**Air-operated shut-off valve for wet benches**

**Who needs it and why**
- Builders of wet benches and chemical cabinets for chip factories. They switch acids, bases and pure water by remote air signal.
- Product: a two-port, normally closed, air-operated diaphragm valve with a hand-set flow limit.

**Performance**
- At least 60 l/min of water at 0.1 MPa drop.
- Liquid at 0 to 0.5 MPa from either side; shell proof 1.0 MPa.
- Shuts when air is lost, at full liquid pressure and at any flow setting.
- Flow limit adjustable by hand from full to shut, and lockable.
- Up to 20 cycles a minute.

**Environment**
- Liquid 5 to 120 °C (hydrofluoric acid to 80 °C); surroundings 0 to 60 °C, with acid fumes and puddles.
- Nothing that touches the liquid may shed metal or particles.
- A leak past the diaphragm must show outside.

**Interfaces**
- PFA tube 19.05 × 15.88 mm at both ends, made up on site.
- Air supply 0.35 to 0.5 MPa, through R1/8 plastic fittings (ISO 7-1). The drive's breathing air must be pipeable through the same fitting.
- Two M6 screws from above, with ±5 mm of adjustment along the tube.

**Size and mass**
- At most 130 mm along the tube and 140 mm high.
- Valves stand side by side at 75 mm pitch.
- At most 550 g.

**Making and service**
- 10,000 a year, by a fluoropolymer moulding and machining shop.
- Clean-room assembly by hand with a small press; no plastic welding.
- Worn valves are exchanged whole, never opened on site.

---

**What the liquid and the air supply demand**

Two cases pull against each other. Shut, the springs must hold the seat against 0.5 MPa of liquid without help from air. Open, 0.35 MPa of air must beat the same springs. The heaviest working load on the cover comes from 0.5 MPa of air and liquid together. Purity rules out metal, rubber and sliding parts in the liquid.

**A raised seat under an arched web**

The inlet turns upward inside a round seat of 15 mm bore, and a ring chamber round it leads to the outlet. The inlet tapers to 14.6 mm, or 167 mm², where it turns up. At 0.1 MPa water could ideally reach 14.1 m/s, which is 142 l/min; 60 l/min needs a discharge coefficient of 0.42. I estimate about 70 l/min. With 4 mm of lift the ring over the seat is π × 15 × 4 = 188 mm², so the lift isn't the narrowest place.

A flat diaphragm is the simple choice, but over its 8.2 mm span a 4 mm lift stretches it to 9.1 mm, or 11%. An arch of 4.1 mm radius holds about 13 mm of web in the same span, so it mostly bends. The web is 0.4 mm thick, in PTFE. Fully open, it lies against a dome in the cylinder.

**Springs first, then the piston**

Liquid lifts the diaphragm over its crest circle of 24.6 mm: 475 mm² × 0.5 MPa = 238 N. With 320 N of spring and about 30 N of ring drag, 52 N stays on the 50 mm² seat land, about 1 MPa.

At full lift the springs give 359 N. Drag and up to 55 N from the web bring the need to 444 N. A 42 mm bore with a 12 mm rod has 1272 mm², so 445 N at 0.35 MPa. A 40 mm bore gives only 400 N and might not open fully. A larger bore would add margin, but also load on the cover, which already takes 1272 × 0.5 + 238 = 874 N. I stay at 42 mm, and the housing becomes 46 mm square.

Two springs are nested, 32 mm and 23 mm outside. One 32 mm spring of the same rate and like stress needs 3.4 mm wire and about 7.1 coils with its ends: 24 mm when solid, in the 26 mm left at full lift. The pair runs at about 650 and 600 MPa, before curvature correction, and stays at least 5 mm clear of solid. They sit round the upper rod and its guide. Set between the guide and the adjusting thread instead, they would add their 30 mm and bring the height to 158 mm, over the limit.

**Limiting the flow without weakening the shut-off**

An M10 × 1 screw in the cover stops the upper rod. Four turns go from full lift to shut. The rod leaves the screw as it closes, so the setting doesn't change the spring force on the seat. A lock nut jams on the cover. A finger on the piston runs in a pocket of the cylinder, so that turning the knob against the rod can't twist the diaphragm.

**Keeping liquid in as plastics creep**

The diaphragm's rim has a tongue 1.8 mm wide, pressed into a body groove of 1.7 mm. It seals on both flanks without relying on screw load, as a flat gasket would. Behind the web a dry room opens to the front through a 2 mm weep hole, where a torn diaphragm shows.

Screws threaded into PFA would lose their hold as it creeps. Instead four M4 screws run from the cover to inserts in the plate and clamp the body between them. Under each head, five pairs of disc springs hold 420 N. Together that is 1680 N, against 874 N on the cover. Each insert loads the plate's PVDF with 420 / (π × 5 × 8) = 3.3 MPa of steady shear; its hold at 60 °C is to be tested. The piston's disc stands 2.5 mm over the bore's floor, so the springs still reach the seat as it beds in.

**Tube ends**

A sleeve is pressed into the tube and swells it. The union nut then grips the tube on the bulge and drives the sleeve's tapered tail into a ring groove in the body. The joint needs no rubber. Each end reaches 57 mm from the centre; the length limit allows 65 mm.

**Standing at 75 mm pitch**

Ears directly opposite each other would meet the neighbour's ears and need a pitch of 84 mm. At opposite corners they pass the neighbour's ears: 42 mm of ear plus 23 mm of the next base is 65 mm. Slots 18 mm long let an M6 screw move ±6 mm. Both air ports point along the tube; pointing sideways, they would leave 22 mm to the next valve for fitting and hose.

**Materials and processes**

The body, sleeves and union nuts are injection-moulded PFA. The body has a slide in each end; its seat, ledge and rim groove are cut afterwards in one set-up, so they share an axis. PTFE can't be injection-moulded, so the diaphragm is turned from sintered rod.

Plate, cylinder, cover, piston, knob and lock nut are moulded PVDF, which bears the fumes. Stainless steel at the same sizes would break the mass limit: the cylinder's walls, about 590 mm² over 42 mm of height, would weigh 196 g instead of 44 g and bring the valve to about 594 g. At this volume moulds pay, and they ask for draft, cored corners and even walls. Bores, seal grooves and port threads are finished by cutting. The lock nut and union nuts come off unscrewing cores. The vent insert is moulded PP, and the screw caps are pressed FKM.

**Bought parts**

FKM O-rings, M4 × 95 screws made to length, threaded inserts, washers, balls for the screws' sockets and disc springs are bought. The closing springs are coiled from stainless wire and PTFE-coated. Caps cover the screw heads, and blind holes keep puddles under the plate away from the inserts. The screws' shanks stand open to the air beside the body, where only a coating would keep acid off stainless steel, and the inserts' upper ends are bare. So screws, inserts, washers and balls are made to order in nickel alloy C-276, at a higher price, and the screws are coated with fluororesin as well.

**Assembly**

1. Set the inserts in the plate and stand the body on it.
2. Put the ringed piston into the cylinder and screw the diaphragm into its rod.
3. Press the rim's tongue into the body.
4. Add springs and cover, hold them down in the press, and tighten the screws crosswise.
5. Press a ball into each screw's socket, fit caps, adjuster and vent insert, then test for leaks.
6. Add sleeves, union nuts and label.

**Check against the brief**

- Flow: to be tested; estimated 70 l/min.
- Shut-off at 0.5 MPa from either side: to be tested; 52 N is left on the seat, or 28 N once the piston has sunk by 2.5 mm.
- Opening on 0.35 MPa: missed. At 42 mm the worst estimate on a dry line leaves 1 N, so ring drag and web stiffness decide it; the backing that hot liquid needs would use up more than that. The piston must be wider; its bore has to be worked out from the stiffness of the backed web.
- Proof 1.0 MPa: missed with the knob turned in. The web is then unbacked and carries 1.0 × 4.1 / 0.4 = 10 MPa, about PTFE's yield even when cold; its backing must be worked out for this too. Hoop stress in the outlet duct is 1.0 × 7.9 / 1.9 = 4.2 MPa; the shell is to be tested.
- Surroundings at 60 °C: missed. The cover's roof blend is estimated at 25 MPa in normal use. PVDF at 60 °C can't bear that for years, so the roof must be thicker, worked out for creep under the wider piston's load.
- Hot liquid: missed. Throttled, or shut against back pressure, the web is unbacked and carries about 0.5 × 4.1 / 0.4 = 5 MPa, above PTFE's yield at 120 °C. This is the main weak spot. It needs a backing of fabric-reinforced FFKM, pierced so that leaks still show, and a wider piston to lift the stiffer pair. Ammonia seeping through the web would spoil FKM, so the lower rod O-ring must be of FFKM too, and the fabric must be tested in the same vapours.
- 20 cycles a minute: to be tested, with the web's flex life.
- Flow setting: met. The knob has 2.5 mm of spare travel, as far as the piston can sink; with 0.5 mm it might no longer throttle to zero after long hot service.
- Chemicals and purity: only PFA and PTFE are wetted; extractables and particles to be tested.
- Leak shown outside: met, by the weep hole.
- Fumes and puddles: missed. Screws, inserts and washers are of C-276, but fumes can rise through the screw holes to the disc springs, which are of stainless steel and help to hold in springs and acid. The discs must be of C-276 too, and worked out anew for its lower strength. The closing springs breathe fumes through the vent insert, with only PTFE over stainless wire: they need the same alloy, or a vent piped to clean air.
- Hand assembly with a small press, no plastic welding: met for the springs' 320 N; the force that seats the tongue is to be measured.
- Tube and M6 screws: sizes met; the tube joint's hold and seal are to be tested hot.
- Air and vent ports: met for plastic R1/8 fittings. The threads are parallel and the bosses too thin for metal fittings.
- Length 114 mm, height 128 mm at full-flow setting, with 12 mm spare for the changes above, pitch 65 mm, with 10 mm spare for the wider piston's housing: met.
- Mass: met; the pieces add up to about 442 g of the 550 g allowed.
- No opening on site: met by exchange. The four screws also hold the loaded springs, so the cover may come off only in a press. A common key would turn them, so under each cap a ball of 3.175 mm is pressed into the 3 mm socket for good; a valve that then leaks is scrap. How hard the ball may be pressed without shifting the insert below is to be tried. The ball stands 1 mm out of the head and dents the cap's rubber by 0.7 mm; whether the cap stays down is to be tried too.

**Not yet safe with hot acid**

The model that follows doesn't yet have the diaphragm's backing, the wider piston, the thicker cover roof, the rod O-ring of FFKM, the disc springs of C-276 or closing springs kept safe from fumes. All six hold up its release.

design.py (build123d, millimetres) builds the pieces and their assembly, and ends with product, the parts list, where each made piece names the folder of its shop programs. Its other words: bodies: what moves as one, the first standing still; joins: how the copies of a body hold; joints: a tree, each at 0 in the pose drawn; after: joints that move first; holds_by: the pair that keeps a setting, or hand, or load; flexible: thin and springy; stops: copies that meet at the end of a range; springs: their two ends; order: each copy with the way it comes from, and how far; show: about six seconds of the product at work; stands: false if it is held, hung or bolted down; mounted: what a wall, door or bench holds; comes_out: pulls right out; bends: pressed aside as the other moves; yearly: how many are made in a year; spec: the ratings, loads, sizes and flows of such a product.

FILE: design.py
"""Air-operated PFA diaphragm valve for 3/4 inch tube, normally closed, with flow adjuster."""
from math import asin, degrees, radians, tan

from build123d import *


DRAFT, DEEP_DRAFT, CORE_DRAFT = 0.5, 0.6, 1  # degrees: walls and bores; deep pockets; other pockets and bosses
SIDE, BODY_D, CORNER_R, SCREW_PITCH = 46, 43.6, 5, 35.5
PLATE_H, BODY_H, CYLINDER_H, COVER_H = 10, 38, 42, 14
FLOW_Z = 27
WALL, BODY_WALL, RIB, ROOT_R = 3, 2.3, 1.6, 0.6
LIFT = 4  # about a quarter of the orifice
PLAY = 0.2  # on the diameter, off the shaft

# Mounting plate: slots for M6; the rear ear is the front one turned half round
EAR_X, EAR_Y, EAR_L, EAR_W, EAR_BLEND = -18.5, -33, 27, 18, 3
SLOT_L, SLOT_W = 18, 7.5
DIMPLE_D, DIMPLE_H = 8, 0.5
EAR_POCKET_L, EAR_POCKET_W, EAR_POCKET_AT = 15, 5, (-14, -25.3)

# Corner screws ISO 4762 M4 (nickel alloy C-276, coated with blue fluororesin), in blind inserts and under caps
SCREW_D, SCREW_L, SCREW_HOLE = 4, 95, 4.5
HEAD_D, HEAD_H, KEY_AF, HEAD_DOWN, COUNTERBORE_D = 7, 4, 3, 6.5, 8.4
KEY_DEPTH, BALL_D = 2.2, 3.175  # a ball pressed into each socket keeps keys out for good
INSERT_D, INSERT_L, INSERT_HOLE_H, INSERT_BOSS_D = 5, 8, 8.8, 12
# Under each head five pairs of disc springs, pressed down 0.75 to 420 N, follow the plastics as they warm and creep
STACK_PAIRS, STACK_BORE, STACK_T, STACK_CONE = 5, 4.2, 0.4, 0.05  # each cone is 0.2 high when free
WASHER_D, WASHER_BORE, WASHER_T = 8, 4.3, 0.5  # ISO 7092, 12 MPa on the cover
STACK_H = STACK_PAIRS * (2 * STACK_T + STACK_CONE)
COUNTERBORE_H = HEAD_DOWN + STACK_H + WASHER_T
CAP_D, CAP_H, CAP_PLUG_H = 9.2, 0.8, 2.2
CAP_GRIP, CAP_BEAD_R, CAP_BORE = 0.6, 0.6, 5

POST_WALL, POST_ROOT, POST_ANGLE, POST_REACH = 2.2, (17.8, 11.4), 58, (7.5, 1.6)  # reach: of the outer and the inner wall

# Wetted room, heights over the flow axis
ORIFICE, SEAT_LAND, SEAT_D, SEAT_H = 15, 1, 20, 12.5
CHAMBER_D, CHAMBER_FLOOR, WELL_FLOOR, OUTLET_END, INLET_TAPER = 33.8, 10, -3, 8.5, 1.75
POCKET_D, POCKET_L, KEY_W, KEY_H = 38.4, 33.5, 2.4, 3  # pockets under the body, and the plate's keys in them
GATE_D = 4.8  # the post under the seat, through which the mould is filled
DUCT_R = ORIFICE / 2 + BODY_WALL

# Diaphragm, heights over the seat; the liquid lifts it over the circle of the web's crest
PLUG_D, PLUG_H = 17.5, 6
WEB, WEB_R, CREST_R, WEB_ROOT, WEB_BLEND = 0.4, 4.1, 12.3, 5, 0.6
STUD_D, STUD_PITCH, STUD_L, SHANK_L, RELIEF_D, RELIEF_W = 6, 1, 14.5, 3.7, 4.6, 1.6
# The rim's tongue is wider than the body's groove: pressed in, it seals on both flanks whatever the screws' load
RIM_D, RIM_H, RIM_SQUEEZE, GROOVE_W, TONGUE_H, TONGUE_GRIP, TONGUE_LEAD = 40, 2, 0.1, 1.7, 2.5, 0.1, 0.5

# Sleeve fittings for PFA tube 3/4 x 5/8 inch (19.05 x 15.88), lengths from the valve's axis
TUBE_BORE, TUBE_HOLE = 15.9, 19.4
END_THREAD, END_PITCH, END_X, THREAD_X, END_CHAMFER, END_NECK = 32, 2, 45, 26, 1.3, 27
SOCKET_D, SOCKET_X, MOUTH_D, MOUTH_L = 22.6, 22, 23.8, 4.5
# The tail is a wedge: it is shipped pushed in by hand, and the nut drives it MAKE_UP further, to 0.5 of grip
TAIL_W, TAIL_L, TAIL_TAPER, TAIL_GRIP, MAKE_UP, LIP = 1.7, 2.8, 12, 0.08, 1, 1
SLEEVE_L, COLLAR_L, NECK_D, NECK_END, BULGE_D, BULGE_AT, NOSE_D = 29, 8, 19.2, 19, 22.2, 24.5, 17.2
UNION_X, UNION_L, UNION_D, UNION_TAPER = 57, 31, 39.5, 2
UNION_RIBS, UNION_RIB_R, UNION_RIB_H, UNION_RIB_L = 8, 2.2, 1, 30.5
UNION_FLOOR = 5

# Air ports Rp1/8 (ISO 7-1: 7.4 of full thread, then the tap's lead) for plastic fittings, heights over each piece's joint face
PORT_THREAD, PORT_PITCH, PORT_DRILL = 9.728, 0.907, 8.6
BOSS_D, BOSS_X, AIR_PORT_H, VENT_PORT_H = 13.6, 30, 9.5, 7
PORT_TAPPED, PORT_DEPTH, PORT_FLOOR, PORT_ORIFICE, PORT_REACH = 9.3, 10.7, 1.5, 2, 14
VENT_D, VENT_H, VENT_AF = 10.8, 1, 5
VENT_L, VENT_FLOOR, VENT_HOLE = 5.5, 2, 2

# Cylinder, heights over its joint face
WEEP_W, WEEP_H = 10, 1
WEEP_D, WEEP_AT = 2, -0.2
BORE, ROD_D, BORE_FLOOR, LEAD_IN = 42, 12, 16, 1.2
DRY_ROOM_D, DRY_ROOM_H, DRY_ROOF_D = 34, 3.5, 16  # a dome shaped like the lifted web, which lies against it under pressure
AIR_ROOM_D, AIR_ROOM_FLOOR, GUIDE_D = 40.6, 2.3, 17
CORE_PIN_D, CORE_PIN_L, CORE_PIN_PITCH = 2.4, 19.5, (25, 40.2)

# Piston, heights over the lower rod's end; the disc stays clear of the bore's floor as the hot seat beds in
DISC_AT, DISC_H, PISTON_L, ROD_CHAMFER = 21, 7, 38, 0.6
SPRING_SEAT_D, SPRING_HUB_D, SPRING_SEAT_H = 32.8, 14.6, 3
FINGER_T, FINGER_W, FINGER_L, FINGER_X, FINGER_PLAY = 2.5, 6, 8.3, -18, 0.5
ROD_CORE, UPPER_CORE_L, ROD_TAPPED, ROD_CORE_L = 5, 14.5, 16.5, 21
PISTON_RING, ROD_RING, COVER_RING = (36, 3), (8, 2), (39, 1.5)  # bore, cord
DISC_GROOVE_D, DISC_GROOVE_W, ROD_GROOVE_D, ROD_GROOVE_W = 36.8, 3.8, 8.6, 2.65  # 12% squeeze as stretched; greased, they drag about 30 N
DISC_GROOVE_AT, ROD_GROOVES_AT = DISC_AT + DISC_H / 2, (11, 35)

# Cover
SPRING_ROOM_D, COVER_ROOF, ROOF_BLEND, SPIGOT_H, GUIDE_L, VENT_PORT_FLOOR = 37.4, 3.5, 1.5, 6, 10.5, 1
ROOF_PAD_D, ROOF_PAD_H = 25.2, 1  # thickens the roof round the guide, seats the inner spring and centres the outer
JOINT_GROOVE_D, JOINT_GROOVE_W, JOINT_GROOVE_AT = 39.6, 2, -3
COVER_CORES = (42.6, 42.8, 0.7, 11)  # square, barrel, tip radius, screw boss

# Springs. Shut: 320 N against the rings' drag and 238 N of liquid at 5 bar on both ports.
# Open: 359 N, the drag and at most 55 N of the web against 445 N of air at 3.5 bar.
# The valve is closed on them in a press and capped; it is exchanged whole, never opened in service
OUTER_SPRING, INNER_SPRING = (32, 3, 4.5), (23, 2.2, 7)  # outside, wire, active coils
OUTER_FREE, INNER_FREE = 63, 62

# Flow adjuster: from full lift to shut
KNOB_D, KNOB_H, LOCK_D, LOCK_H, GRIP_EDGE = 29, 8.5, 33, 9, 1.5
ADJUST_D, ADJUST_PITCH, ADJUST_DEPTH, STEM_CORE = 10, 1, 0.65, 4
ADJUST_SPARE = 2.5  # travel left when the stem holds the valve shut, as far as the piston can sink when the seat beds in

LABEL_W, LABEL_H, LABEL_R, LABEL_T, LABEL_Z = 28.5, 17.5, 0.8, 0.1, 81

# Heights in the product
CYLINDER_Z = PLATE_H + BODY_H
COVER_Z = CYLINDER_Z + CYLINDER_H
TOP_Z = COVER_Z + COVER_H
BODY_UP, BODY_DOWN = CYLINDER_Z - FLOW_Z, FLOW_Z - PLATE_H
SEAT_Z = FLOW_Z + SEAT_H
PISTON_Z = SEAT_Z + PLUG_H
DISC_TOP = DISC_AT + DISC_H
SPRING_Z = PISTON_Z + DISC_TOP - SPRING_SEAT_H
OUTER_L = TOP_Z - COVER_ROOF - SPRING_Z
INNER_L = OUTER_L - ROOF_PAD_H
CLAMP_H = CYLINDER_Z - PISTON_Z + RIM_SQUEEZE
LEDGE_H = SEAT_H + PLUG_H - RIM_H
GROOVE_FLOOR = LEDGE_H - TONGUE_H - PLAY
GUIDE_DOWN = COVER_Z - PISTON_Z - DISC_TOP - LIFT
KNOB_Z = TOP_Z + LOCK_H + LIFT + ADJUST_SPARE
STEM_L = KNOB_Z - PISTON_Z - PISTON_L - LIFT
CORNERS = GridLocations(SCREW_PITCH, SCREW_PITCH, 2, 2).locations
ON_BASE = (Align.CENTER, Align.CENTER, Align.MIN)


def lean(height, angle=DRAFT):
    return height * tan(radians(angle))


def up(z):
    return Plane.XY.offset(z)


def down(z):
    return Plane((0, 0, z), x_dir=(1, 0, 0), z_dir=(0, 0, -1))


def drafted(sketch, plane, height, angle, blend=0):
    """Each face of the sketch, raised from the plane with its walls leaning in and its far edges rounded by blend."""
    prisms = [Solid.extrude(plane * face, plane.z_dir * height) for face in sketch.faces()]
    prisms = [p.draft(p.faces().filter_by(plane, reverse=True), plane, angle) for p in prisms]
    return [p.fillet(blend, p.edges().group_by(plane.location.z_axis)[-1]) if blend else p for p in prisms]


def port_boss(z):
    root = SIDE / 2 - 1
    with BuildPart() as boss:
        with BuildSketch(Plane((root, 0, z), z_dir=(1, 0, 0))):
            Circle(BOSS_D / 2)
        extrude(amount=BOSS_X - root, taper=CORE_DRAFT)
    return boss.part


def port_hole(z):
    with BuildPart() as hole:
        with Locations(Plane((BOSS_X, 0, z), z_dir=(-1, 0, 0))):
            Cylinder(PORT_THREAD / 2, PORT_TAPPED, align=ON_BASE)
            Cylinder(PORT_DRILL / 2, PORT_DEPTH, align=ON_BASE)
            Cylinder(PORT_ORIFICE / 2, PORT_REACH, align=ON_BASE)
    return hole.part


def ring_pockets(inside, outside):
    """A ring of six pockets between ribs."""
    with BuildSketch() as ring:
        Circle(outside / 2)
        Circle(inside / 2, mode=Mode.SUBTRACT)
        with PolarLocations(outside / 2, 6):
            Rectangle(outside, RIB, mode=Mode.SUBTRACT)
        fillet(ring.vertices(), 0.8)
    return ring.sketch


def corner_pockets(side, barrel, tip_r, boss):
    """The four corners between a square and a barrel, clear of the screws' bosses."""
    with BuildSketch() as pockets:
        RectangleRounded(side, side, (side - SCREW_PITCH) / 2)
        Circle(barrel / 2, mode=Mode.SUBTRACT)
        with Locations(CORNERS):
            Circle(boss / 2, mode=Mode.SUBTRACT)
        fillet([v for v in pockets.vertices() if min(abs(v.X), abs(v.Y)) < SCREW_PITCH / 2 - 1], tip_r)
    return pockets.sketch


def make_plate():
    both_ears = [Rot(Z=0), Rot(Z=180)]
    with BuildSketch() as outline:
        RectangleRounded(SIDE, SIDE, CORNER_R)
        with Locations(both_ears), Locations((EAR_X, EAR_Y)):
            SlotOverall(EAR_L, EAR_W)
        with Locations(both_ears), Locations((-SIDE / 2, EAR_Y)):
            Rectangle(SIDE / 2 + EAR_X + EAR_L / 2, -EAR_Y, align=Align.MIN)
        fillet([v for v in outline.vertices() if abs(abs(v.Y) - SIDE / 2) < 2 and v.X * v.Y > 0], EAR_BLEND)
    with BuildSketch() as pockets:  # cored from below
        cell = (SIDE - 2 * WALL + RIB) / 3
        with GridLocations(cell, cell, 3, 3):
            Rectangle(cell - RIB, cell - RIB)
        with Locations(CORNERS):
            Circle(INSERT_BOSS_D / 2, mode=Mode.SUBTRACT)
        fillet(pockets.vertices(), 1)
        with Locations(both_ears), Locations(EAR_POCKET_AT):
            SlotOverall(EAR_POCKET_L, EAR_POCKET_W)
    with BuildSketch() as keys, GridLocations(POCKET_L - KEY_W - PLAY, DUCT_R - RIB / 2, 2, 2):
        RectangleRounded(KEY_W, DUCT_R - 1.5 * RIB - PLAY, 1)
    with BuildPart() as plate:
        extrude(outline.sketch, PLATE_H, taper=DRAFT)
        fillet(plate.edges().group_by(Axis.Z)[-1], 0.8)
        add(drafted(pockets.sketch, up(0), PLATE_H - WALL, CORE_DRAFT, ROOT_R), mode=Mode.SUBTRACT)
        with BuildSketch(down(PLATE_H)), Locations(both_ears), Locations((EAR_X, -EAR_Y)):
            SlotOverall(SLOT_L, SLOT_W)
        extrude(amount=PLATE_H, taper=-DRAFT, mode=Mode.SUBTRACT)
        with Locations(down(PLATE_H)), Locations(CORNERS):  # blind, so that a puddle under the plate can't reach the inserts
            Cone(INSERT_D / 2, INSERT_D / 2 - lean(INSERT_HOLE_H), INSERT_HOLE_H, align=ON_BASE, mode=Mode.SUBTRACT)
        with Locations((0, 0, PLATE_H)):  # room for the body's gate scar
            Hole(DIMPLE_D / 2, DIMPLE_H)
        add(drafted(keys.sketch, up(PLATE_H), KEY_H, CORE_DRAFT))
    return plate.part


def fitting_bore(inner_end=0, taper=INLET_TAPER):
    """The room in the body's +x end: bore, sealing lip, tapered ring groove, socket and flared mouth."""
    bore, socket, tail = TUBE_BORE / 2, SOCKET_D / 2, (SOCKET_D + TAIL_GRIP) / 2 - TAIL_W
    groove_x, flare_x = SOCKET_X - TAIL_L - PLAY, END_X - MOUTH_L
    taper_x = SOCKET_X + MAKE_UP + PLAY / lean(2, TAIL_TAPER)
    with BuildPart() as room:
        with BuildSketch():
            Polygon((inner_end, 0), (END_X, 0), (END_X, MOUTH_D / 2), (flare_x, socket + lean(flare_x - SOCKET_X)),
                    (taper_x, socket), (groove_x, socket - lean(taper_x - groove_x, TAIL_TAPER)), (groove_x, tail), (SOCKET_X, tail),
                    (SOCKET_X + LIP, tail - LIP), (SOCKET_X + LIP, bore), (inner_end, bore - lean(SOCKET_X + LIP - inner_end, taper)), align=None)
        revolve(axis=Axis.X)
    return room.part


def outlet_bore():
    """The room in the -x end, which stops at the wall under the seat."""
    with BuildPart() as room:
        add(fitting_bore(OUTLET_END, DRAFT), rotation=(0, 0, 180))
        Cylinder(SEAT_D / 2 - PLAY, BODY_H, mode=Mode.SUBTRACT)
    return room.part


def over_floor():
    """All that lies over the chamber's floor, which covers the inlet and slopes down into the outlet."""
    foot = 1 - SEAT_D / 2
    with BuildPart() as room:
        with BuildSketch(Plane.XZ):
            Polygon((-SIDE, WELL_FLOOR), (foot, WELL_FLOOR), (0, CHAMBER_FLOOR), (SIDE, CHAMBER_FLOOR), (SIDE, BODY_H), (-SIDE, BODY_H), align=None)
        extrude(amount=SIDE, both=True)
    return room.part


def valve_room():
    """The room open to the body's top: rim groove, ring chamber, seat bore and the well down to the outlet."""
    bore, seat, chamber, rim = ORIFICE / 2, SEAT_D / 2, CHAMBER_D / 2, RIM_D / 2
    elbow, shoulder = bore - lean(SEAT_H), SEAT_H - (seat - bore - SEAT_LAND)
    with BuildPart() as room:
        with BuildSketch(Plane.XZ):
            with BuildLine():
                Polyline((0, -elbow), (0, BODY_UP), (rim, BODY_UP), (rim, GROOVE_FLOOR), (rim - GROOVE_W, GROOVE_FLOOR),
                         (rim - GROOVE_W, LEDGE_H), (chamber, LEDGE_H), (chamber - lean(LEDGE_H - WELL_FLOOR), WELL_FLOOR),
                         (seat + lean(shoulder - WELL_FLOOR), WELL_FLOOR), (seat, shoulder), (bore + SEAT_LAND, SEAT_H), (bore, SEAT_H), (elbow, 0))
                CenterArc((0, 0), elbow, -90, 90)
            make_face()
        revolve(axis=Axis.Z)
        with BuildPart(mode=Mode.INTERSECT):
            add(over_floor())
            Cylinder(bore + SEAT_LAND / 2, BODY_H)
    return room.part


def body_pockets():
    """Pockets under the body, which leave an even wall round the passages and ribs under the seat."""
    with BuildSketch() as plan:
        Circle(POCKET_D / 2)
        Rectangle(SIDE, 2 * DUCT_R, mode=Mode.SUBTRACT)
        Rectangle(POCKET_L, 2 * (DUCT_R - RIB))
        Rectangle(SIDE, RIB, mode=Mode.SUBTRACT)
        Rectangle(RIB, 2 * DUCT_R, mode=Mode.SUBTRACT)
        Circle(GATE_D / 2, mode=Mode.SUBTRACT)
        fillet(plan.vertices(), 1)
    with BuildPart() as pockets:
        add(drafted(plan.sketch, up(-BODY_DOWN), BODY_DOWN + CHAMBER_FLOOR, DEEP_DRAFT))
        with BuildSketch(Plane.YZ):
            SlotCenterPoint((0, BODY_UP), (0, 0), 2 * DUCT_R)
        extrude(amount=SIDE, both=True, mode=Mode.SUBTRACT)
        add(Pos(BODY_WALL / 2, 0, -BODY_WALL) * over_floor(), mode=Mode.SUBTRACT)
    return pockets.part


def body_outline():
    """The barrel with a post's two walls beside each screw, which carry the clamp load straight down to the plate."""
    with BuildSketch() as outline:
        for root, angle, reach in zip((POST_ROOT, POST_ROOT[::-1]), (POST_ANGLE, 90 - POST_ANGLE), POST_REACH):
            with Locations(Pos(*root) * Rot(Z=angle) * Pos(reach / 2, 0)):
                SlotCenterToCenter(reach, POST_WALL)
        mirror(about=Plane.YZ)
        mirror(about=Plane.XZ)
        Circle(BODY_D / 2)
    return outline.sketch


def make_body():
    crest, neck = END_THREAD / 2, END_NECK / 2
    with BuildPart() as body:
        add(drafted(body_outline(), up(0), BODY_UP, DEEP_DRAFT))
        add(drafted(body_outline(), down(0), BODY_DOWN, DEEP_DRAFT))
        with BuildSketch():  # the two threaded ends
            Polygon((0, 0), (END_X, 0), (END_X, crest - END_CHAMFER), (END_X - END_CHAMFER, crest), (THREAD_X, crest),
                    (THREAD_X - crest + neck, neck), (0, neck), align=None)
            mirror(about=Plane.YZ)
        revolve(axis=Axis.X)
        add(valve_room(), mode=Mode.SUBTRACT)
        add(fitting_bore(), mode=Mode.SUBTRACT)
        add(outlet_bore(), mode=Mode.SUBTRACT)
        add(body_pockets(), mode=Mode.SUBTRACT)
    return body.part


def diaphragm_section():
    """Half the section, as (radius, height): plug with its stud, arched web, rim with its tongue."""
    plug, rim, stud, relief, lead = PLUG_D / 2, (RIM_D + TONGUE_GRIP) / 2, STUD_D / 2, RELIEF_D / 2, lean(TONGUE_LEAD, 30)
    tongue, ledge, shank, tip = rim - GROOVE_W - TONGUE_GRIP, PLUG_H - RIM_H, PLUG_H + SHANK_L, PLUG_H + STUD_L
    foot, toe = degrees(asin((PLUG_H - WEB_ROOT) / (WEB_R + WEB))), ledge - TONGUE_H
    with BuildSketch() as section:
        with BuildLine():
            under = CenterArc((CREST_R, WEB_ROOT), WEB_R, 180, -180)
            top = CenterArc((CREST_R, WEB_ROOT), WEB_R + WEB, 180 - foot, 2 * foot - 180)
            Polyline(under @ 0, (plug, toe), (plug, 0), (0, 0), (0, tip), (relief, tip), (stud, tip - stud + relief),
                     (stud, shank + RELIEF_W), (relief, shank + RELIEF_W), (relief, shank), (stud, shank), (stud, PLUG_H), top @ 0)
            Polyline(under @ 1, (CREST_R + WEB_R, ledge), (tongue, ledge), (tongue, toe + TONGUE_LEAD), (tongue + lead, toe),
                     (rim - lead, toe), (rim, toe + TONGUE_LEAD), (rim, PLUG_H), top @ 1)
        make_face()
        fillet([section.vertices().sort_by_distance(top @ end)[0] for end in (0, 1)], WEB_BLEND)
    return section.sketch


def make_diaphragm():
    with BuildPart() as diaphragm:
        revolve(Plane.XZ * diaphragm_section(), Axis.Z)
    return diaphragm.part


def cylinder_shell():
    bore, rod, clamp, lead = BORE / 2, ROD_D / 2, (RIM_D - PLAY) / 2, lean(LEAD_IN, 20)
    pins = [place for pitch in (CORE_PIN_PITCH, CORE_PIN_PITCH[::-1]) for place in GridLocations(*pitch, 2, 2)]
    with BuildSketch() as outline:
        RectangleRounded(SIDE, SIDE, CORNER_R)
    with BuildPart() as cylinder:
        add(drafted(outline.sketch, down(CYLINDER_H), CYLINDER_H, DRAFT))
        with Locations((0, -SIDE / 2)):
            Box(WEEP_W, SIDE - RIM_D - 1, WEEP_H, align=ON_BASE, mode=Mode.SUBTRACT)
        with BuildSketch(down(0)):  # the ring that clamps the diaphragm's rim
            Circle(clamp)
        extrude(amount=CLAMP_H, taper=CORE_DRAFT)
        with BuildSketch(down(BORE_FLOOR)):  # air room, with the pocket for the piston's finger and the pad behind the port
            Circle(AIR_ROOM_D / 2)
            Circle(GUIDE_D / 2, mode=Mode.SUBTRACT)
            with Locations((-SIDE / 2, 0)), GridLocations(0, FINGER_W + FINGER_PLAY + RIB, 1, 2):
                Rectangle(SIDE, RIB, mode=Mode.SUBTRACT)
            with Locations((BOSS_X, 0)):
                Rectangle(2 * (PORT_DEPTH + PORT_FLOOR), BOSS_D - 1, mode=Mode.SUBTRACT)
            fillet([v for v in vertices() if abs(v.Y) > 1], 0.6)
        extrude(amount=BORE_FLOOR - AIR_ROOM_FLOOR, taper=CORE_DRAFT, mode=Mode.SUBTRACT)
        Cone(AIR_ROOM_D / 2, AIR_ROOM_D / 2 - DRY_ROOM_H - WALL, DRY_ROOM_H + WALL, align=ON_BASE)  # the floor follows the dry room
        with BuildSketch(Plane.XZ):  # dry room, rod guide with a lead-in at each end, and bore
            with BuildLine():
                dome = TangentArc((DRY_ROOF_D / 2, DRY_ROOM_H), (DRY_ROOM_D / 2, -CLAMP_H), tangent=(1, 0))
                Polyline(dome @ 0, (rod + lead, DRY_ROOM_H), (rod, DRY_ROOM_H + LEAD_IN), (rod, BORE_FLOOR - LEAD_IN),
                         (rod + lead, BORE_FLOOR), (bore, BORE_FLOOR), (bore, CYLINDER_H - LEAD_IN), (bore + lead, CYLINDER_H),
                         (0, CYLINDER_H), (0, -2 * CLAMP_H), (clamp, -CLAMP_H), dome @ 1)
            make_face()
            fillet(vertices().sort_by_distance(dome @ 1)[0], WEB_BLEND)
        revolve(axis=Axis.Z, mode=Mode.SUBTRACT)
        add(port_boss(AIR_PORT_H))
        for end in (up(0), down(CYLINDER_H)):  # screw holes, and a blind hole each side of them that thins the corner
            with Locations(end), Locations(CORNERS):
                Cone(SCREW_HOLE / 2 + lean(CYLINDER_H / 2), SCREW_HOLE / 2, CYLINDER_H / 2, align=ON_BASE, mode=Mode.SUBTRACT)
            with Locations(end), Locations(pins):
                Cone(CORE_PIN_D / 2, CORE_PIN_D / 2 - lean(CORE_PIN_L), CORE_PIN_L, align=ON_BASE, mode=Mode.SUBTRACT)
    return cylinder.part


def make_cylinder():
    with BuildPart() as cylinder:
        add(cylinder_shell())
        add(port_hole(AIR_PORT_H), mode=Mode.SUBTRACT)
        with Locations(Plane((0, 0, WEEP_AT), z_dir=(0, -1, 0))):  # weep hole of the dry room
            Cylinder(WEEP_D / 2, SIDE, align=ON_BASE, mode=Mode.SUBTRACT)
    return cylinder.part


def piston_blank(stock=0.0):
    """The piston as moulded, with stock on the disc's rim and the upper rod."""
    rod = (ROD_D - PLAY) / 2
    with BuildPart() as blank:
        with BuildSketch(up(DISC_AT)):
            Circle((BORE - PLAY) / 2 + stock)
        extrude(amount=DISC_H, taper=DRAFT if stock else 0)
        with BuildSketch(down(DISC_TOP)):
            Circle(SPRING_SEAT_D / 2)
            Circle(SPRING_HUB_D / 2, mode=Mode.SUBTRACT)
        extrude(amount=SPRING_SEAT_H, taper=CORE_DRAFT, mode=Mode.SUBTRACT)
        with BuildSketch(up(DISC_AT)):
            Circle(rod + stock)
        extrude(amount=PISTON_L - DISC_AT + stock, taper=DRAFT if stock else 0)
        with BuildSketch(down(DISC_AT)):
            Circle(rod)
        extrude(amount=DISC_AT, taper=DRAFT)
        with BuildSketch(down(DISC_AT)), Locations((FINGER_X, 0)):
            SlotOverall(FINGER_W, FINGER_T, rotation=90)
        extrude(amount=FINGER_L, taper=DRAFT)
        with BuildSketch(down(PISTON_L + 1)):
            Circle(ROD_CORE / 2)
        extrude(amount=UPPER_CORE_L + 1, taper=DRAFT, mode=Mode.SUBTRACT)
    return blank.part


def make_piston():
    with BuildPart() as piston:
        add(piston_blank())
        with BuildSketch(Plane.XZ):
            with Locations((DISC_GROOVE_D / 2, DISC_GROOVE_AT)):
                Rectangle(WALL, DISC_GROOVE_W, align=(Align.MIN, Align.CENTER))
            with Locations([(ROD_GROOVE_D / 2, z) for z in ROD_GROOVES_AT]):
                Rectangle(WALL, ROD_GROOVE_W, align=(Align.MIN, Align.CENTER))
            with Locations([((ROD_D - PLAY) / 2, z) for z in (0, PISTON_L)]):  # lead-ins for the O-rings
                RegularPolygon(ROD_CHAMFER, 4)
            Rectangle((STUD_D + PLAY) / 2, SHANK_L + PLAY, align=Align.MIN)
            Rectangle(STUD_D / 2, ROD_TAPPED, align=Align.MIN)
            Rectangle(ROD_CORE / 2, ROD_CORE_L, align=Align.MIN)
        revolve(axis=Axis.Z, mode=Mode.SUBTRACT)
    return piston.part


def cover_shell():
    spigot, guide, rod, roof = (BORE - PLAY) / 2, GUIDE_D / 2, ROD_D / 2, COVER_H - COVER_ROOF
    with BuildSketch() as room:  # spring room, flat behind the port
        Circle(SPRING_ROOM_D / 2)
        with Locations((BOSS_X, 0)):
            Rectangle(2 * (PORT_DEPTH + VENT_PORT_FLOOR), SIDE, mode=Mode.SUBTRACT)
        fillet(room.vertices(), CORNER_R)
    with BuildPart() as cover:
        with BuildSketch():
            RectangleRounded(SIDE, SIDE, CORNER_R)
        extrude(amount=COVER_H, taper=DRAFT)
        fillet(cover.edges().group_by(Axis.Z)[-1], 0.4)
        with Locations(down(0)):  # spigot
            Cone(spigot, spigot - lean(SPIGOT_H), SPIGOT_H, align=ON_BASE)
        chamfer(cover.edges().group_by(Axis.Z)[0], ROD_CHAMFER)
        add(drafted(room.sketch, up(-SPIGOT_H), roof + SPIGOT_H, DEEP_DRAFT, ROOF_BLEND), mode=Mode.SUBTRACT)
        with BuildSketch(down(roof)):
            Circle(ROOF_PAD_D / 2)
        extrude(amount=ROOF_PAD_H, taper=CORE_DRAFT)
        with Locations((0, 0, -GUIDE_DOWN)):  # rod guide, with the adjuster's thread above it
            Cone(guide, guide + lean(roof + GUIDE_DOWN, CORE_DRAFT), roof + GUIDE_DOWN, align=ON_BASE)
            Cone(rod + lean(LEAD_IN, 20), rod, LEAD_IN, align=ON_BASE, mode=Mode.SUBTRACT)
            Cylinder(rod, GUIDE_L, align=ON_BASE, mode=Mode.SUBTRACT)
        Hole(ADJUST_D / 2)
        with BuildSketch(down(COVER_H)), Locations(CORNERS):
            Circle(COUNTERBORE_D / 2)
        extrude(amount=COUNTERBORE_H, taper=DRAFT, mode=Mode.SUBTRACT)
        add(drafted(corner_pockets(*COVER_CORES), up(0), roof, CORE_DRAFT), mode=Mode.SUBTRACT)
        with Locations(CORNERS):
            Hole(SCREW_HOLE / 2)
        add(port_boss(VENT_PORT_H))
    return cover.part


def make_cover():
    with BuildPart() as cover:
        add(cover_shell())
        add(port_hole(VENT_PORT_H), mode=Mode.SUBTRACT)
        with BuildSketch(Plane.XZ), Locations((JOINT_GROOVE_D / 2, JOINT_GROOVE_AT)):  # O-ring groove
            Rectangle(WALL, JOINT_GROOVE_W, align=(Align.MIN, Align.CENTER))
        revolve(axis=Axis.Z, mode=Mode.SUBTRACT)
    return cover.part


def make_knob():
    stem, root = ADJUST_D / 2, ADJUST_D / 2 - ADJUST_DEPTH
    with BuildPart() as knob:
        Cone(KNOB_D / 2, KNOB_D / 2 - lean(KNOB_H), KNOB_H, align=ON_BASE)
        fillet(knob.edges().group_by(Axis.Z)[-1], GRIP_EDGE)
        chamfer(knob.edges().group_by(Axis.Z)[0], 0.5)
        with BuildSketch(Plane.XZ):  # adjusting screw M10 x 1
            Polygon((0, 0), (0, -STEM_L), (root, -STEM_L), (stem, ADJUST_DEPTH - STEM_L), (stem, -RELIEF_W),
                    (root, -RELIEF_W), (root, 0), align=None)
        revolve(axis=Axis.Z)
        with BuildSketch(up(-STEM_L)):  # cored out
            Circle(STEM_CORE / 2)
        extrude(amount=STEM_L + KNOB_H - WALL, taper=DRAFT, mode=Mode.SUBTRACT)
        add(drafted(ring_pockets(ADJUST_D + 1, KNOB_D - 2 * WALL), up(0), KNOB_H - WALL, CORE_DRAFT, ROOT_R), mode=Mode.SUBTRACT)
    return knob.part


def make_lock_nut():
    with BuildPart() as nut:
        Cone(LOCK_D / 2, LOCK_D / 2 - lean(LOCK_H), LOCK_H, align=ON_BASE)
        fillet(nut.edges().group_by(Axis.Z)[-1], GRIP_EDGE)
        Hole(ADJUST_D / 2)
        # cored from below
        add(drafted(ring_pockets(ADJUST_D + 2 * WALL, LOCK_D - 2 * WALL), up(0), LOCK_H - WALL, CORE_DRAFT, ROOT_R), mode=Mode.SUBTRACT)
    return nut.part


def make_union_nut():
    with BuildPart() as nut:
        Cone(UNION_D / 2, UNION_D / 2 - lean(UNION_L, UNION_TAPER), UNION_L, align=ON_BASE)
        fillet(nut.edges().group_by(Axis.Z)[-1], 1)
        with PolarLocations(UNION_D / 2 + UNION_RIB_H - UNION_RIB_R, UNION_RIBS):
            Cone(UNION_RIB_R, UNION_RIB_R - lean(UNION_RIB_L, UNION_TAPER), UNION_RIB_L, align=ON_BASE)
        with BuildSketch(Plane.XZ):  # thread M32 x 2, and the edge that grips the tube
            floor, hole = UNION_L - UNION_FLOOR, TUBE_HOLE / 2
            Polygon((0, 0), (END_THREAD / 2, 0), (END_THREAD / 2, floor), (hole, floor),
                    (hole + lean(UNION_FLOOR, 5), UNION_L), (0, UNION_L), align=None)
        revolve(axis=Axis.Z, mode=Mode.SUBTRACT)
    return nut.part


def make_sleeve():
    bore, socket, tail, neck = TUBE_BORE / 2, SOCKET_D / 2, SOCKET_D / 2 - TAIL_W, NECK_D / 2
    collar = socket - PLAY / 2
    with BuildPart() as sleeve:
        with BuildSketch(Plane.XZ):
            Polygon((tail, -TAIL_L), (collar - lean(TAIL_L, TAIL_TAPER), -TAIL_L), (collar, 0), (collar, COLLAR_L), (neck, COLLAR_L),
                    (neck, NECK_END), (BULGE_D / 2, BULGE_AT), (NOSE_D / 2, SLEEVE_L), (bore + lean(SLEEVE_L - NECK_END), SLEEVE_L),
                    (bore, NECK_END), (bore + lean(NECK_END - LIP), LIP), (tail - LIP, LIP), (tail, 0), align=None)
        revolve(axis=Axis.Z)
    return sleeve.part


def make_vent_insert():
    with BuildPart() as vent:
        with Locations(down(0)):  # R1/8
            Cylinder(PORT_THREAD / 2, VENT_L, align=ON_BASE)
        chamfer(vent.edges().group_by(Axis.Z)[0], 0.6)
        with BuildSketch():
            Circle(VENT_D / 2)
        extrude(amount=VENT_H, taper=5)
        with BuildSketch(down(VENT_H)):
            RegularPolygon((VENT_AF + PLAY) / 2, 6, major_radius=False)
        extrude(amount=VENT_H + VENT_L - VENT_FLOOR, taper=CORE_DRAFT, mode=Mode.SUBTRACT)
        Hole(VENT_HOLE / 2)
    return vent.part


def make_screw_cap():
    plug = COUNTERBORE_D / 2
    with BuildPart() as cap:
        Cylinder(CAP_D / 2, CAP_H, align=ON_BASE)
        fillet(cap.edges().group_by(Axis.Z)[-1], CAP_H / 2)
        with Locations(down(0)):
            Cylinder(plug, CAP_PLUG_H, align=ON_BASE)
        chamfer(cap.edges().group_by(Axis.Z)[0], 0.5)
        with Locations((0, 0, -CAP_PLUG_H / 2)):  # the bead that grips
            Torus(plug + CAP_GRIP / 2 - CAP_BEAD_R, CAP_BEAD_R)
        with Locations((0, 0, -CAP_PLUG_H)):
            Hole(CAP_BORE / 2, CAP_PLUG_H - CAP_H)
    return cap.part


def make_label():
    with BuildPart() as label:
        with BuildSketch():
            RectangleRounded(LABEL_W, LABEL_H, LABEL_R)
        extrude(amount=LABEL_T)
    return label.part


def coil(outside, wire, _coils, length):  # the room that the fitted spring takes
    with BuildPart() as spring:
        Cylinder(outside / 2, length, align=ON_BASE)
        Hole(outside / 2 - wire)
    return spring.part


def make_outer_spring():
    return coil(*OUTER_SPRING, OUTER_L)


def make_inner_spring():
    return coil(*INNER_SPRING, INNER_L)


def make_o_ring(bore, cord):  # at its free size, not stretched and squeezed as in its groove
    with BuildPart() as ring:
        Torus((bore + cord) / 2, cord / 2)
    return ring.part


def make_screw():
    with BuildPart() as screw:
        Cylinder(HEAD_D / 2, HEAD_H, align=ON_BASE)
        with Locations(down(0)):
            Cylinder(SCREW_D / 2, SCREW_L, align=ON_BASE)
        with BuildSketch(down(HEAD_H)):
            RegularPolygon(KEY_AF / 2, 6, major_radius=False)
        extrude(amount=KEY_DEPTH, mode=Mode.SUBTRACT)
    return screw.part


def make_ball():
    with BuildPart() as ball:
        Sphere(BALL_D / 2)
    return ball.part


def make_insert():
    with BuildPart() as insert:
        with Locations(down(0)):
            Cylinder(INSERT_D / 2, INSERT_L, align=ON_BASE)
        Hole(SCREW_D / 2)
    return insert.part


def make_washer():
    with BuildPart() as washer:
        Cylinder(WASHER_D / 2, WASHER_T, align=ON_BASE)
        Hole(WASHER_BORE / 2)
    return washer.part


def make_disc_stack():  # the room that the pressed discs take
    with BuildPart() as stack:
        Cylinder(WASHER_D / 2, STACK_H, align=ON_BASE)
        Hole(STACK_BORE / 2)
    return stack.part


if __name__ == "__main__":
    rod_ring, sleeve, union_nut = make_o_ring(*ROD_RING), make_sleeve(), make_union_nut()
    screw, ball, stack, washer, insert, cap = make_screw(), make_ball(), make_disc_stack(), make_washer(), make_insert(), make_screw_cap()
    ends = [Location((0, 0, FLOW_Z), (0, turn, 0)) for turn in (90, -90)]
    assembly = Compound(children=[
        Location((0, 0, 0)) * make_plate(),  # Mounting plate-1
        Location((0, 0, FLOW_Z)) * make_body(),  # Body-1
        Location((0, 0, SEAT_Z)) * make_diaphragm(),  # Diaphragm-1
        Location((0, 0, CYLINDER_Z)) * make_cylinder(),  # Cylinder-1
        Location((0, 0, PISTON_Z)) * make_piston(),  # Piston-1
        Location((0, 0, PISTON_Z + DISC_GROOVE_AT)) * make_o_ring(*PISTON_RING),  # Piston O-ring-1
        *[Location((0, 0, PISTON_Z + z)) * rod_ring for z in ROD_GROOVES_AT],  # Rod O-ring
        Location((0, 0, SPRING_Z)) * make_outer_spring(),  # Outer spring-1
        Location((0, 0, SPRING_Z)) * make_inner_spring(),  # Inner spring-1
        Location((0, 0, COVER_Z + JOINT_GROOVE_AT)) * make_o_ring(*COVER_RING),  # Cover O-ring-1
        Location((0, 0, COVER_Z)) * make_cover(),  # Cover-1
        Location((0, 0, TOP_Z)) * make_lock_nut(),  # Lock nut-1
        Location((0, 0, KNOB_Z)) * make_knob(),  # Knob-1
        *[corner * Location((0, 0, PLATE_H)) * insert for corner in CORNERS],  # Insert
        *[corner * Location((0, 0, TOP_Z - COUNTERBORE_H)) * washer for corner in CORNERS],  # Washer
        *[corner * Location((0, 0, TOP_Z - HEAD_DOWN - STACK_H)) * stack for corner in CORNERS],  # Disc spring stack
        *[corner * Location((0, 0, TOP_Z - HEAD_DOWN)) * screw for corner in CORNERS],  # Screw
        *[corner * Location((0, 0, TOP_Z - HEAD_DOWN + HEAD_H - KEY_DEPTH + BALL_D / 2)) * ball for corner in CORNERS],  # Ball
        *[corner * Location((0, 0, TOP_Z)) * cap for corner in CORNERS],  # Screw cap
        *[end * Location((0, 0, SOCKET_X + MAKE_UP)) * sleeve for end in ends],  # Sleeve
        *[end * Location((0, 0, UNION_X - UNION_L)) * union_nut for end in ends],  # Union nut
        Location((BOSS_X, 0, COVER_Z + VENT_PORT_H), (0, 90, 0)) * make_vent_insert(),  # Vent insert-1
        Location((0, lean(COVER_Z - LABEL_Z) - SIDE / 2, LABEL_Z), (90 + DRAFT, 0, 0)) * make_label(),  # Label-1
    ])


def copies(name, count):
    return [f"{name}-{k + 1}" for k in range(count)]


def thread(male, d, pitch, start, end):
    return {"male": male, "d": d, "pitch": pitch, "from": start, "to": end}


def port_thread(z):
    return thread(False, PORT_THREAD, PORT_PITCH, [BOSS_X, 0, z], [BOSS_X - PORT_TAPPED, 0, z])


PVDF = {"material": "PVDF", "finish": "#e2e1da plastic"}
PFA = {"material": "PFA", "finish": "#e8e9ef plastic"}
UP, DOWN = [0, 0, 1], [0, 0, -1]
TURNS = 360 * LIFT / ADJUST_PITCH
LOCK_TURNS = 360 * (LIFT + ADJUST_SPARE) / ADJUST_PITCH
TURNS_OFF = 360 * round(STEM_L) / ADJUST_PITCH
UNION_ON = -360 * (TUBE_HOLE - NOSE_D) / (BULGE_D - NOSE_D) * (SLEEVE_L - BULGE_AT) / END_PITCH
UNION_OFF = 360 * (END_X - UNION_X + UNION_L) / END_PITCH
ENDS = ((1, 1), (2, -1))  # copy, way along x

product = {
    "name": "Air-operated PFA diaphragm valve",
    "yearly": 10000,
    "pieces": {
        "Mounting plate": {"folder": "plate", **PVDF},
        "Body": {"folder": "body", **PFA,
                 "threads": [thread(True, END_THREAD, END_PITCH, [way * END_X, 0, 0], [way * THREAD_X, 0, 0]) for way in (1, -1)]},
        "Diaphragm": {"folder": "diaphragm", "material": "PTFE", "finish": "white plastic", "flexible": True,
                      "threads": [thread(True, STUD_D, STUD_PITCH, [0, 0, PLUG_H + STUD_L], [0, 0, PLUG_H + SHANK_L + RELIEF_W])]},
        "Cylinder": {"folder": "cylinder", **PVDF, "threads": [port_thread(AIR_PORT_H)]},
        "Piston": {"folder": "piston", **PVDF, "threads": [thread(False, STUD_D, STUD_PITCH, [0, 0, SHANK_L + PLAY], [0, 0, ROD_TAPPED])]},
        "Cover": {"folder": "cover", **PVDF,
                  "threads": [port_thread(VENT_PORT_H), thread(False, ADJUST_D, ADJUST_PITCH, [0, 0, COVER_H], [0, 0, GUIDE_L - GUIDE_DOWN])]},
        "Knob": {"folder": "knob", **PVDF, "threads": [thread(True, ADJUST_D, ADJUST_PITCH, [0, 0, -STEM_L], [0, 0, -RELIEF_W])]},
        "Lock nut": {"folder": "lock_nut", **PVDF, "threads": [thread(False, ADJUST_D, ADJUST_PITCH, [0, 0, 0], [0, 0, LOCK_H])]},
        "Union nut": {"folder": "union_nut", **PFA,
                      "threads": [thread(False, END_THREAD, END_PITCH, [0, 0, 0], [0, 0, UNION_L - UNION_FLOOR])]},
        "Sleeve": {"folder": "sleeve", **PFA},
        "Vent insert": {"folder": "vent_insert", "material": "PP", "finish": "black plastic",
                        "threads": [thread(True, PORT_THREAD, PORT_PITCH, [0, 0, -VENT_L], [0, 0, 0])]},
        "Screw cap": {"folder": "screw_cap", "material": "rubber FKM", "finish": "#7f838e rubber"},
        "Label": {"folder": "label", "material": "PET", "finish": "white plastic"},
        # the springs wear a clear PTFE coat
        "Outer spring": {"folder": "outer_spring", "material": "stainless steel 304", "finish": "stainless steel"},
        "Inner spring": {"folder": "inner_spring", "material": "stainless steel 304", "finish": "stainless steel"},
        "Piston O-ring": {"bought": "ORING 36x3", "material": "rubber FKM"},
        "Rod O-ring": {"bought": "ORING 8x2", "material": "rubber FKM"},
        "Cover O-ring": {"bought": "ORING 39x1.5", "material": "rubber FKM"},
        "Ball": {"bought": "ball 3.175", "material": "nickel alloy C-276", "finish": "stainless steel", "grams": 0.15},
        "Screw": {"bought": "ISO4762 M4x95", "material": "nickel alloy C-276", "finish": "#5b7db0 paint", "grams": 11.8},  # a length made to order; the paint is fluororesin
        "Insert": {"bought": "INSERT M4x8", "material": "nickel alloy C-276", "finish": "stainless steel", "grams": 0.5},
        "Washer": {"bought": "small washer ISO 7092, 4.3 x 8 x 0.5", "material": "nickel alloy C-276", "finish": "stainless steel", "grams": 0.16},
        "Disc spring stack": {"bought": "stack of 5 x 2 disc springs DIN 2093 A, 8 x 4.2 x 0.4, 5 high when free, 420 N",
                              "material": "stainless spring steel 301", "finish": "stainless steel", "grams": 1.1},
    },
    "bodies": {
        "housing": ["Mounting plate-1"],
        "piston": ["Piston-1", "Diaphragm-1", "Piston O-ring-1", *copies("Rod O-ring", 2)],
        "knob": ["Knob-1"],
        "lock nut": ["Lock nut-1"],
        **{f"union nut {k}": [f"Union nut-{k}"] for k, _ in ENDS},
    },
    "joins": [
        *[[sleeve, "Body-1", "press"] for sleeve in copies("Sleeve", 2)],  # hand-tight until the nut wedges it home
        *[[insert, "Mounting plate-1", "press"] for insert in copies("Insert", 4)],  # knurled, and set hot
        *[[ball, screw, "press"] for ball, screw in zip(copies("Ball", 4), copies("Screw", 4))],
        *[[cap, "Cover-1", "press"] for cap in copies("Screw cap", 4)],
        ["Label-1", "Cylinder-1", "glue"],  # the film's own pressure-sensitive adhesive
    ],
    "joints": [
        {"name": "lift", "type": "slide", "on": "housing", "moves": "piston", "at": [0, 0, PISTON_Z], "axis": UP, "range": [0, LIFT]},
        {"name": "adjust", "type": "screw", "on": "housing", "moves": "knob", "at": [0, 0, TOP_Z], "axis": UP, "pitch": ADJUST_PITCH,
         "range": [-TURNS, TURNS_OFF], "after": {"lock": LOCK_TURNS}, "holds_by": ["Lock nut-1", "Cover-1"], "comes_out": True},
        {"name": "lock", "type": "screw", "on": "knob", "moves": "lock nut", "at": [0, 0, TOP_Z], "axis": UP, "pitch": ADJUST_PITCH,
         "range": [0, LOCK_TURNS]},
        *[{"name": f"union {k}", "type": "screw", "on": "housing", "moves": f"union nut {k}", "at": [way * END_X, 0, FLOW_Z],
           "axis": [way, 0, 0], "pitch": END_PITCH, "range": [UNION_ON, UNION_OFF], "comes_out": True} for k, way in ENDS],
    ],
    "stops": [
        {"joint": "lift", "at": 0, "between": ["Diaphragm-1", "Body-1"]},
        {"joint": "lift", "at": LIFT, "between": ["Piston-1", "Cover-1"]},  # once the knob is turned in, its stem stops the rod sooner
        {"joint": "adjust", "at": -TURNS, "between": ["Knob-1", "Piston-1"]},
        {"joint": "lock", "at": 0, "between": ["Lock nut-1", "Cover-1"]},
        {"joint": "lock", "at": LOCK_TURNS, "between": ["Lock nut-1", "Knob-1"]},
        # with a tube on the sleeve, the nut tightens on the tube about a turn and a half sooner
        *[{"joint": f"union {k}", "at": UNION_ON, "between": [f"Union nut-{k}", f"Sleeve-{k}"]} for k, _ in ENDS],
    ],
    "bends": [["Diaphragm-1", "Cylinder-1"]],  # only the plug rides on the piston: the rim stays clamped and the web bends against the dome
    "springs": [{"copy": spring, "from": ["housing", [0, 0, SPRING_Z + length]], "to": ["piston", [0, 0, SPRING_Z]]}
                for spring, length in (("Outer spring-1", OUTER_L), ("Inner spring-1", INNER_L))],
    "order": [  # threaded pieces are screwed in, O-rings stretched on, and a press seats the tongue and holds the cover down on the springs
        {"put": ["Mounting plate-1"]},
        {"put": copies("Insert", 4), "from": UP, "travel": 15},
        {"put": ["Body-1"], "from": UP, "travel": 20},
        {"group": "actuator", "steps": [
            {"put": ["Cylinder-1"]},
            {"group": "sealed piston", "steps": [
                {"put": ["Piston-1"]},
                {"put": ["Piston O-ring-1", "Rod O-ring-2"], "from": UP, "travel": 25},
                {"put": ["Rod O-ring-1"], "from": DOWN, "travel": 20},
            ]},
            {"put": ["@sealed piston"], "from": UP, "travel": 50},
            {"put": ["Diaphragm-1"], "from": DOWN, "travel": 20},
        ]},
        {"put": ["@actuator"], "from": UP, "travel": 20},
        {"put": ["Outer spring-1", "Inner spring-1"], "from": UP, "travel": 30},
        {"group": "sealed cover", "steps": [{"put": ["Cover-1"]}, {"put": ["Cover O-ring-1"], "from": DOWN, "travel": 20}]},
        {"put": ["@sealed cover"], "from": UP, "travel": 30},
        {"put": copies("Washer", 4), "from": UP, "travel": 20},
        {"put": copies("Disc spring stack", 4), "from": UP, "travel": 20},
        {"put": copies("Screw", 4), "from": UP, "travel": 105},
        {"put": copies("Ball", 4), "from": UP, "travel": 10},
        {"put": copies("Screw cap", 4), "from": UP, "travel": 10},
        {"group": "adjuster", "steps": [{"put": ["Knob-1"]}, {"put": ["Lock nut-1"], "from": DOWN, "travel": 35}]},
        {"put": ["@adjuster"], "from": UP, "travel": 25},
        {"put": ["Vent insert-1"], "from": [1, 0, 0], "travel": 10},
        *[{"put": [f"{name}-{k}"], "from": [way, 0, 0], "travel": 35} for k, way in ENDS for name in ("Sleeve", "Union nut")],
        {"put": ["Label-1"], "from": [0, -1, 0], "travel": 25},
    ],
    "show": [
        {"move": {"lift": LIFT}, "seconds": 0.6},
        {"move": {"lift": 0}, "seconds": 0.6},
        {"move": {"lock": TURNS * 0.75}, "seconds": 1.3},
        {"move": {"adjust": -TURNS / 2}, "seconds": 1.5},
        {"move": {"lock": TURNS / 2}, "seconds": 0.8},
        {"move": {"lift": LIFT / 2}, "seconds": 0.6},
        {"move": {"lift": 0}, "seconds": 0.6},
    ],
    "stands": False,
    "mounted": ["Mounting plate-1"],
    "spec": {
        "size": [2 * UNION_X, None, KNOB_Z + KNOB_H],
        "grams": 480,
        "bar": 5,
        "range_c": [5, 120],  # of the liquid: HF only to 80, and the surroundings 0 to 60
        "wetted": ["Body-1", "Diaphragm-1", *copies("Sleeve", 2)],
        "meets": ["pure water", "HF", "HCl", "H2SO4", "NH4OH", "H2O2"],
        "mates": [
            ["Cylinder-1", "Rp1/8", [BOSS_X, 0, CYLINDER_Z + AIR_PORT_H], [1, 0, 0]],
            ["Cover-1", "Rp1/8", [BOSS_X, 0, COVER_Z + VENT_PORT_H], [1, 0, 0]],
            ["Union nut-1", "PFA sleeve fitting 19.05 x 15.88", [UNION_X, 0, FLOW_Z], [1, 0, 0]],
            ["Union nut-2", "PFA sleeve fitting 19.05 x 15.88", [-UNION_X, 0, FLOW_Z], [-1, 0, 0]],
            ["Mounting plate-1", "foot with two slots 7.5 x 18", [0, 0, 0], DOWN],
        ],
        "flows": [{"of": "water", "bar": 5, "in": [END_X, 0, FLOW_Z], "out": [-END_X, 0, FLOW_Z],
                   "open": {"lift": LIFT}, "shut": {"lift": 0}, "bore": 14.7}],
        "loads": [{"in": "Body-1", "bar": 10}, {"in": "Cylinder-1", "bar": 5}],  # the liquid's proof pressure, and the highest air pressure
        "work": [{"drive": "lift", "by": "fluid", "out": "lift", "travel": LIFT, "rated": 445}],
    },
}
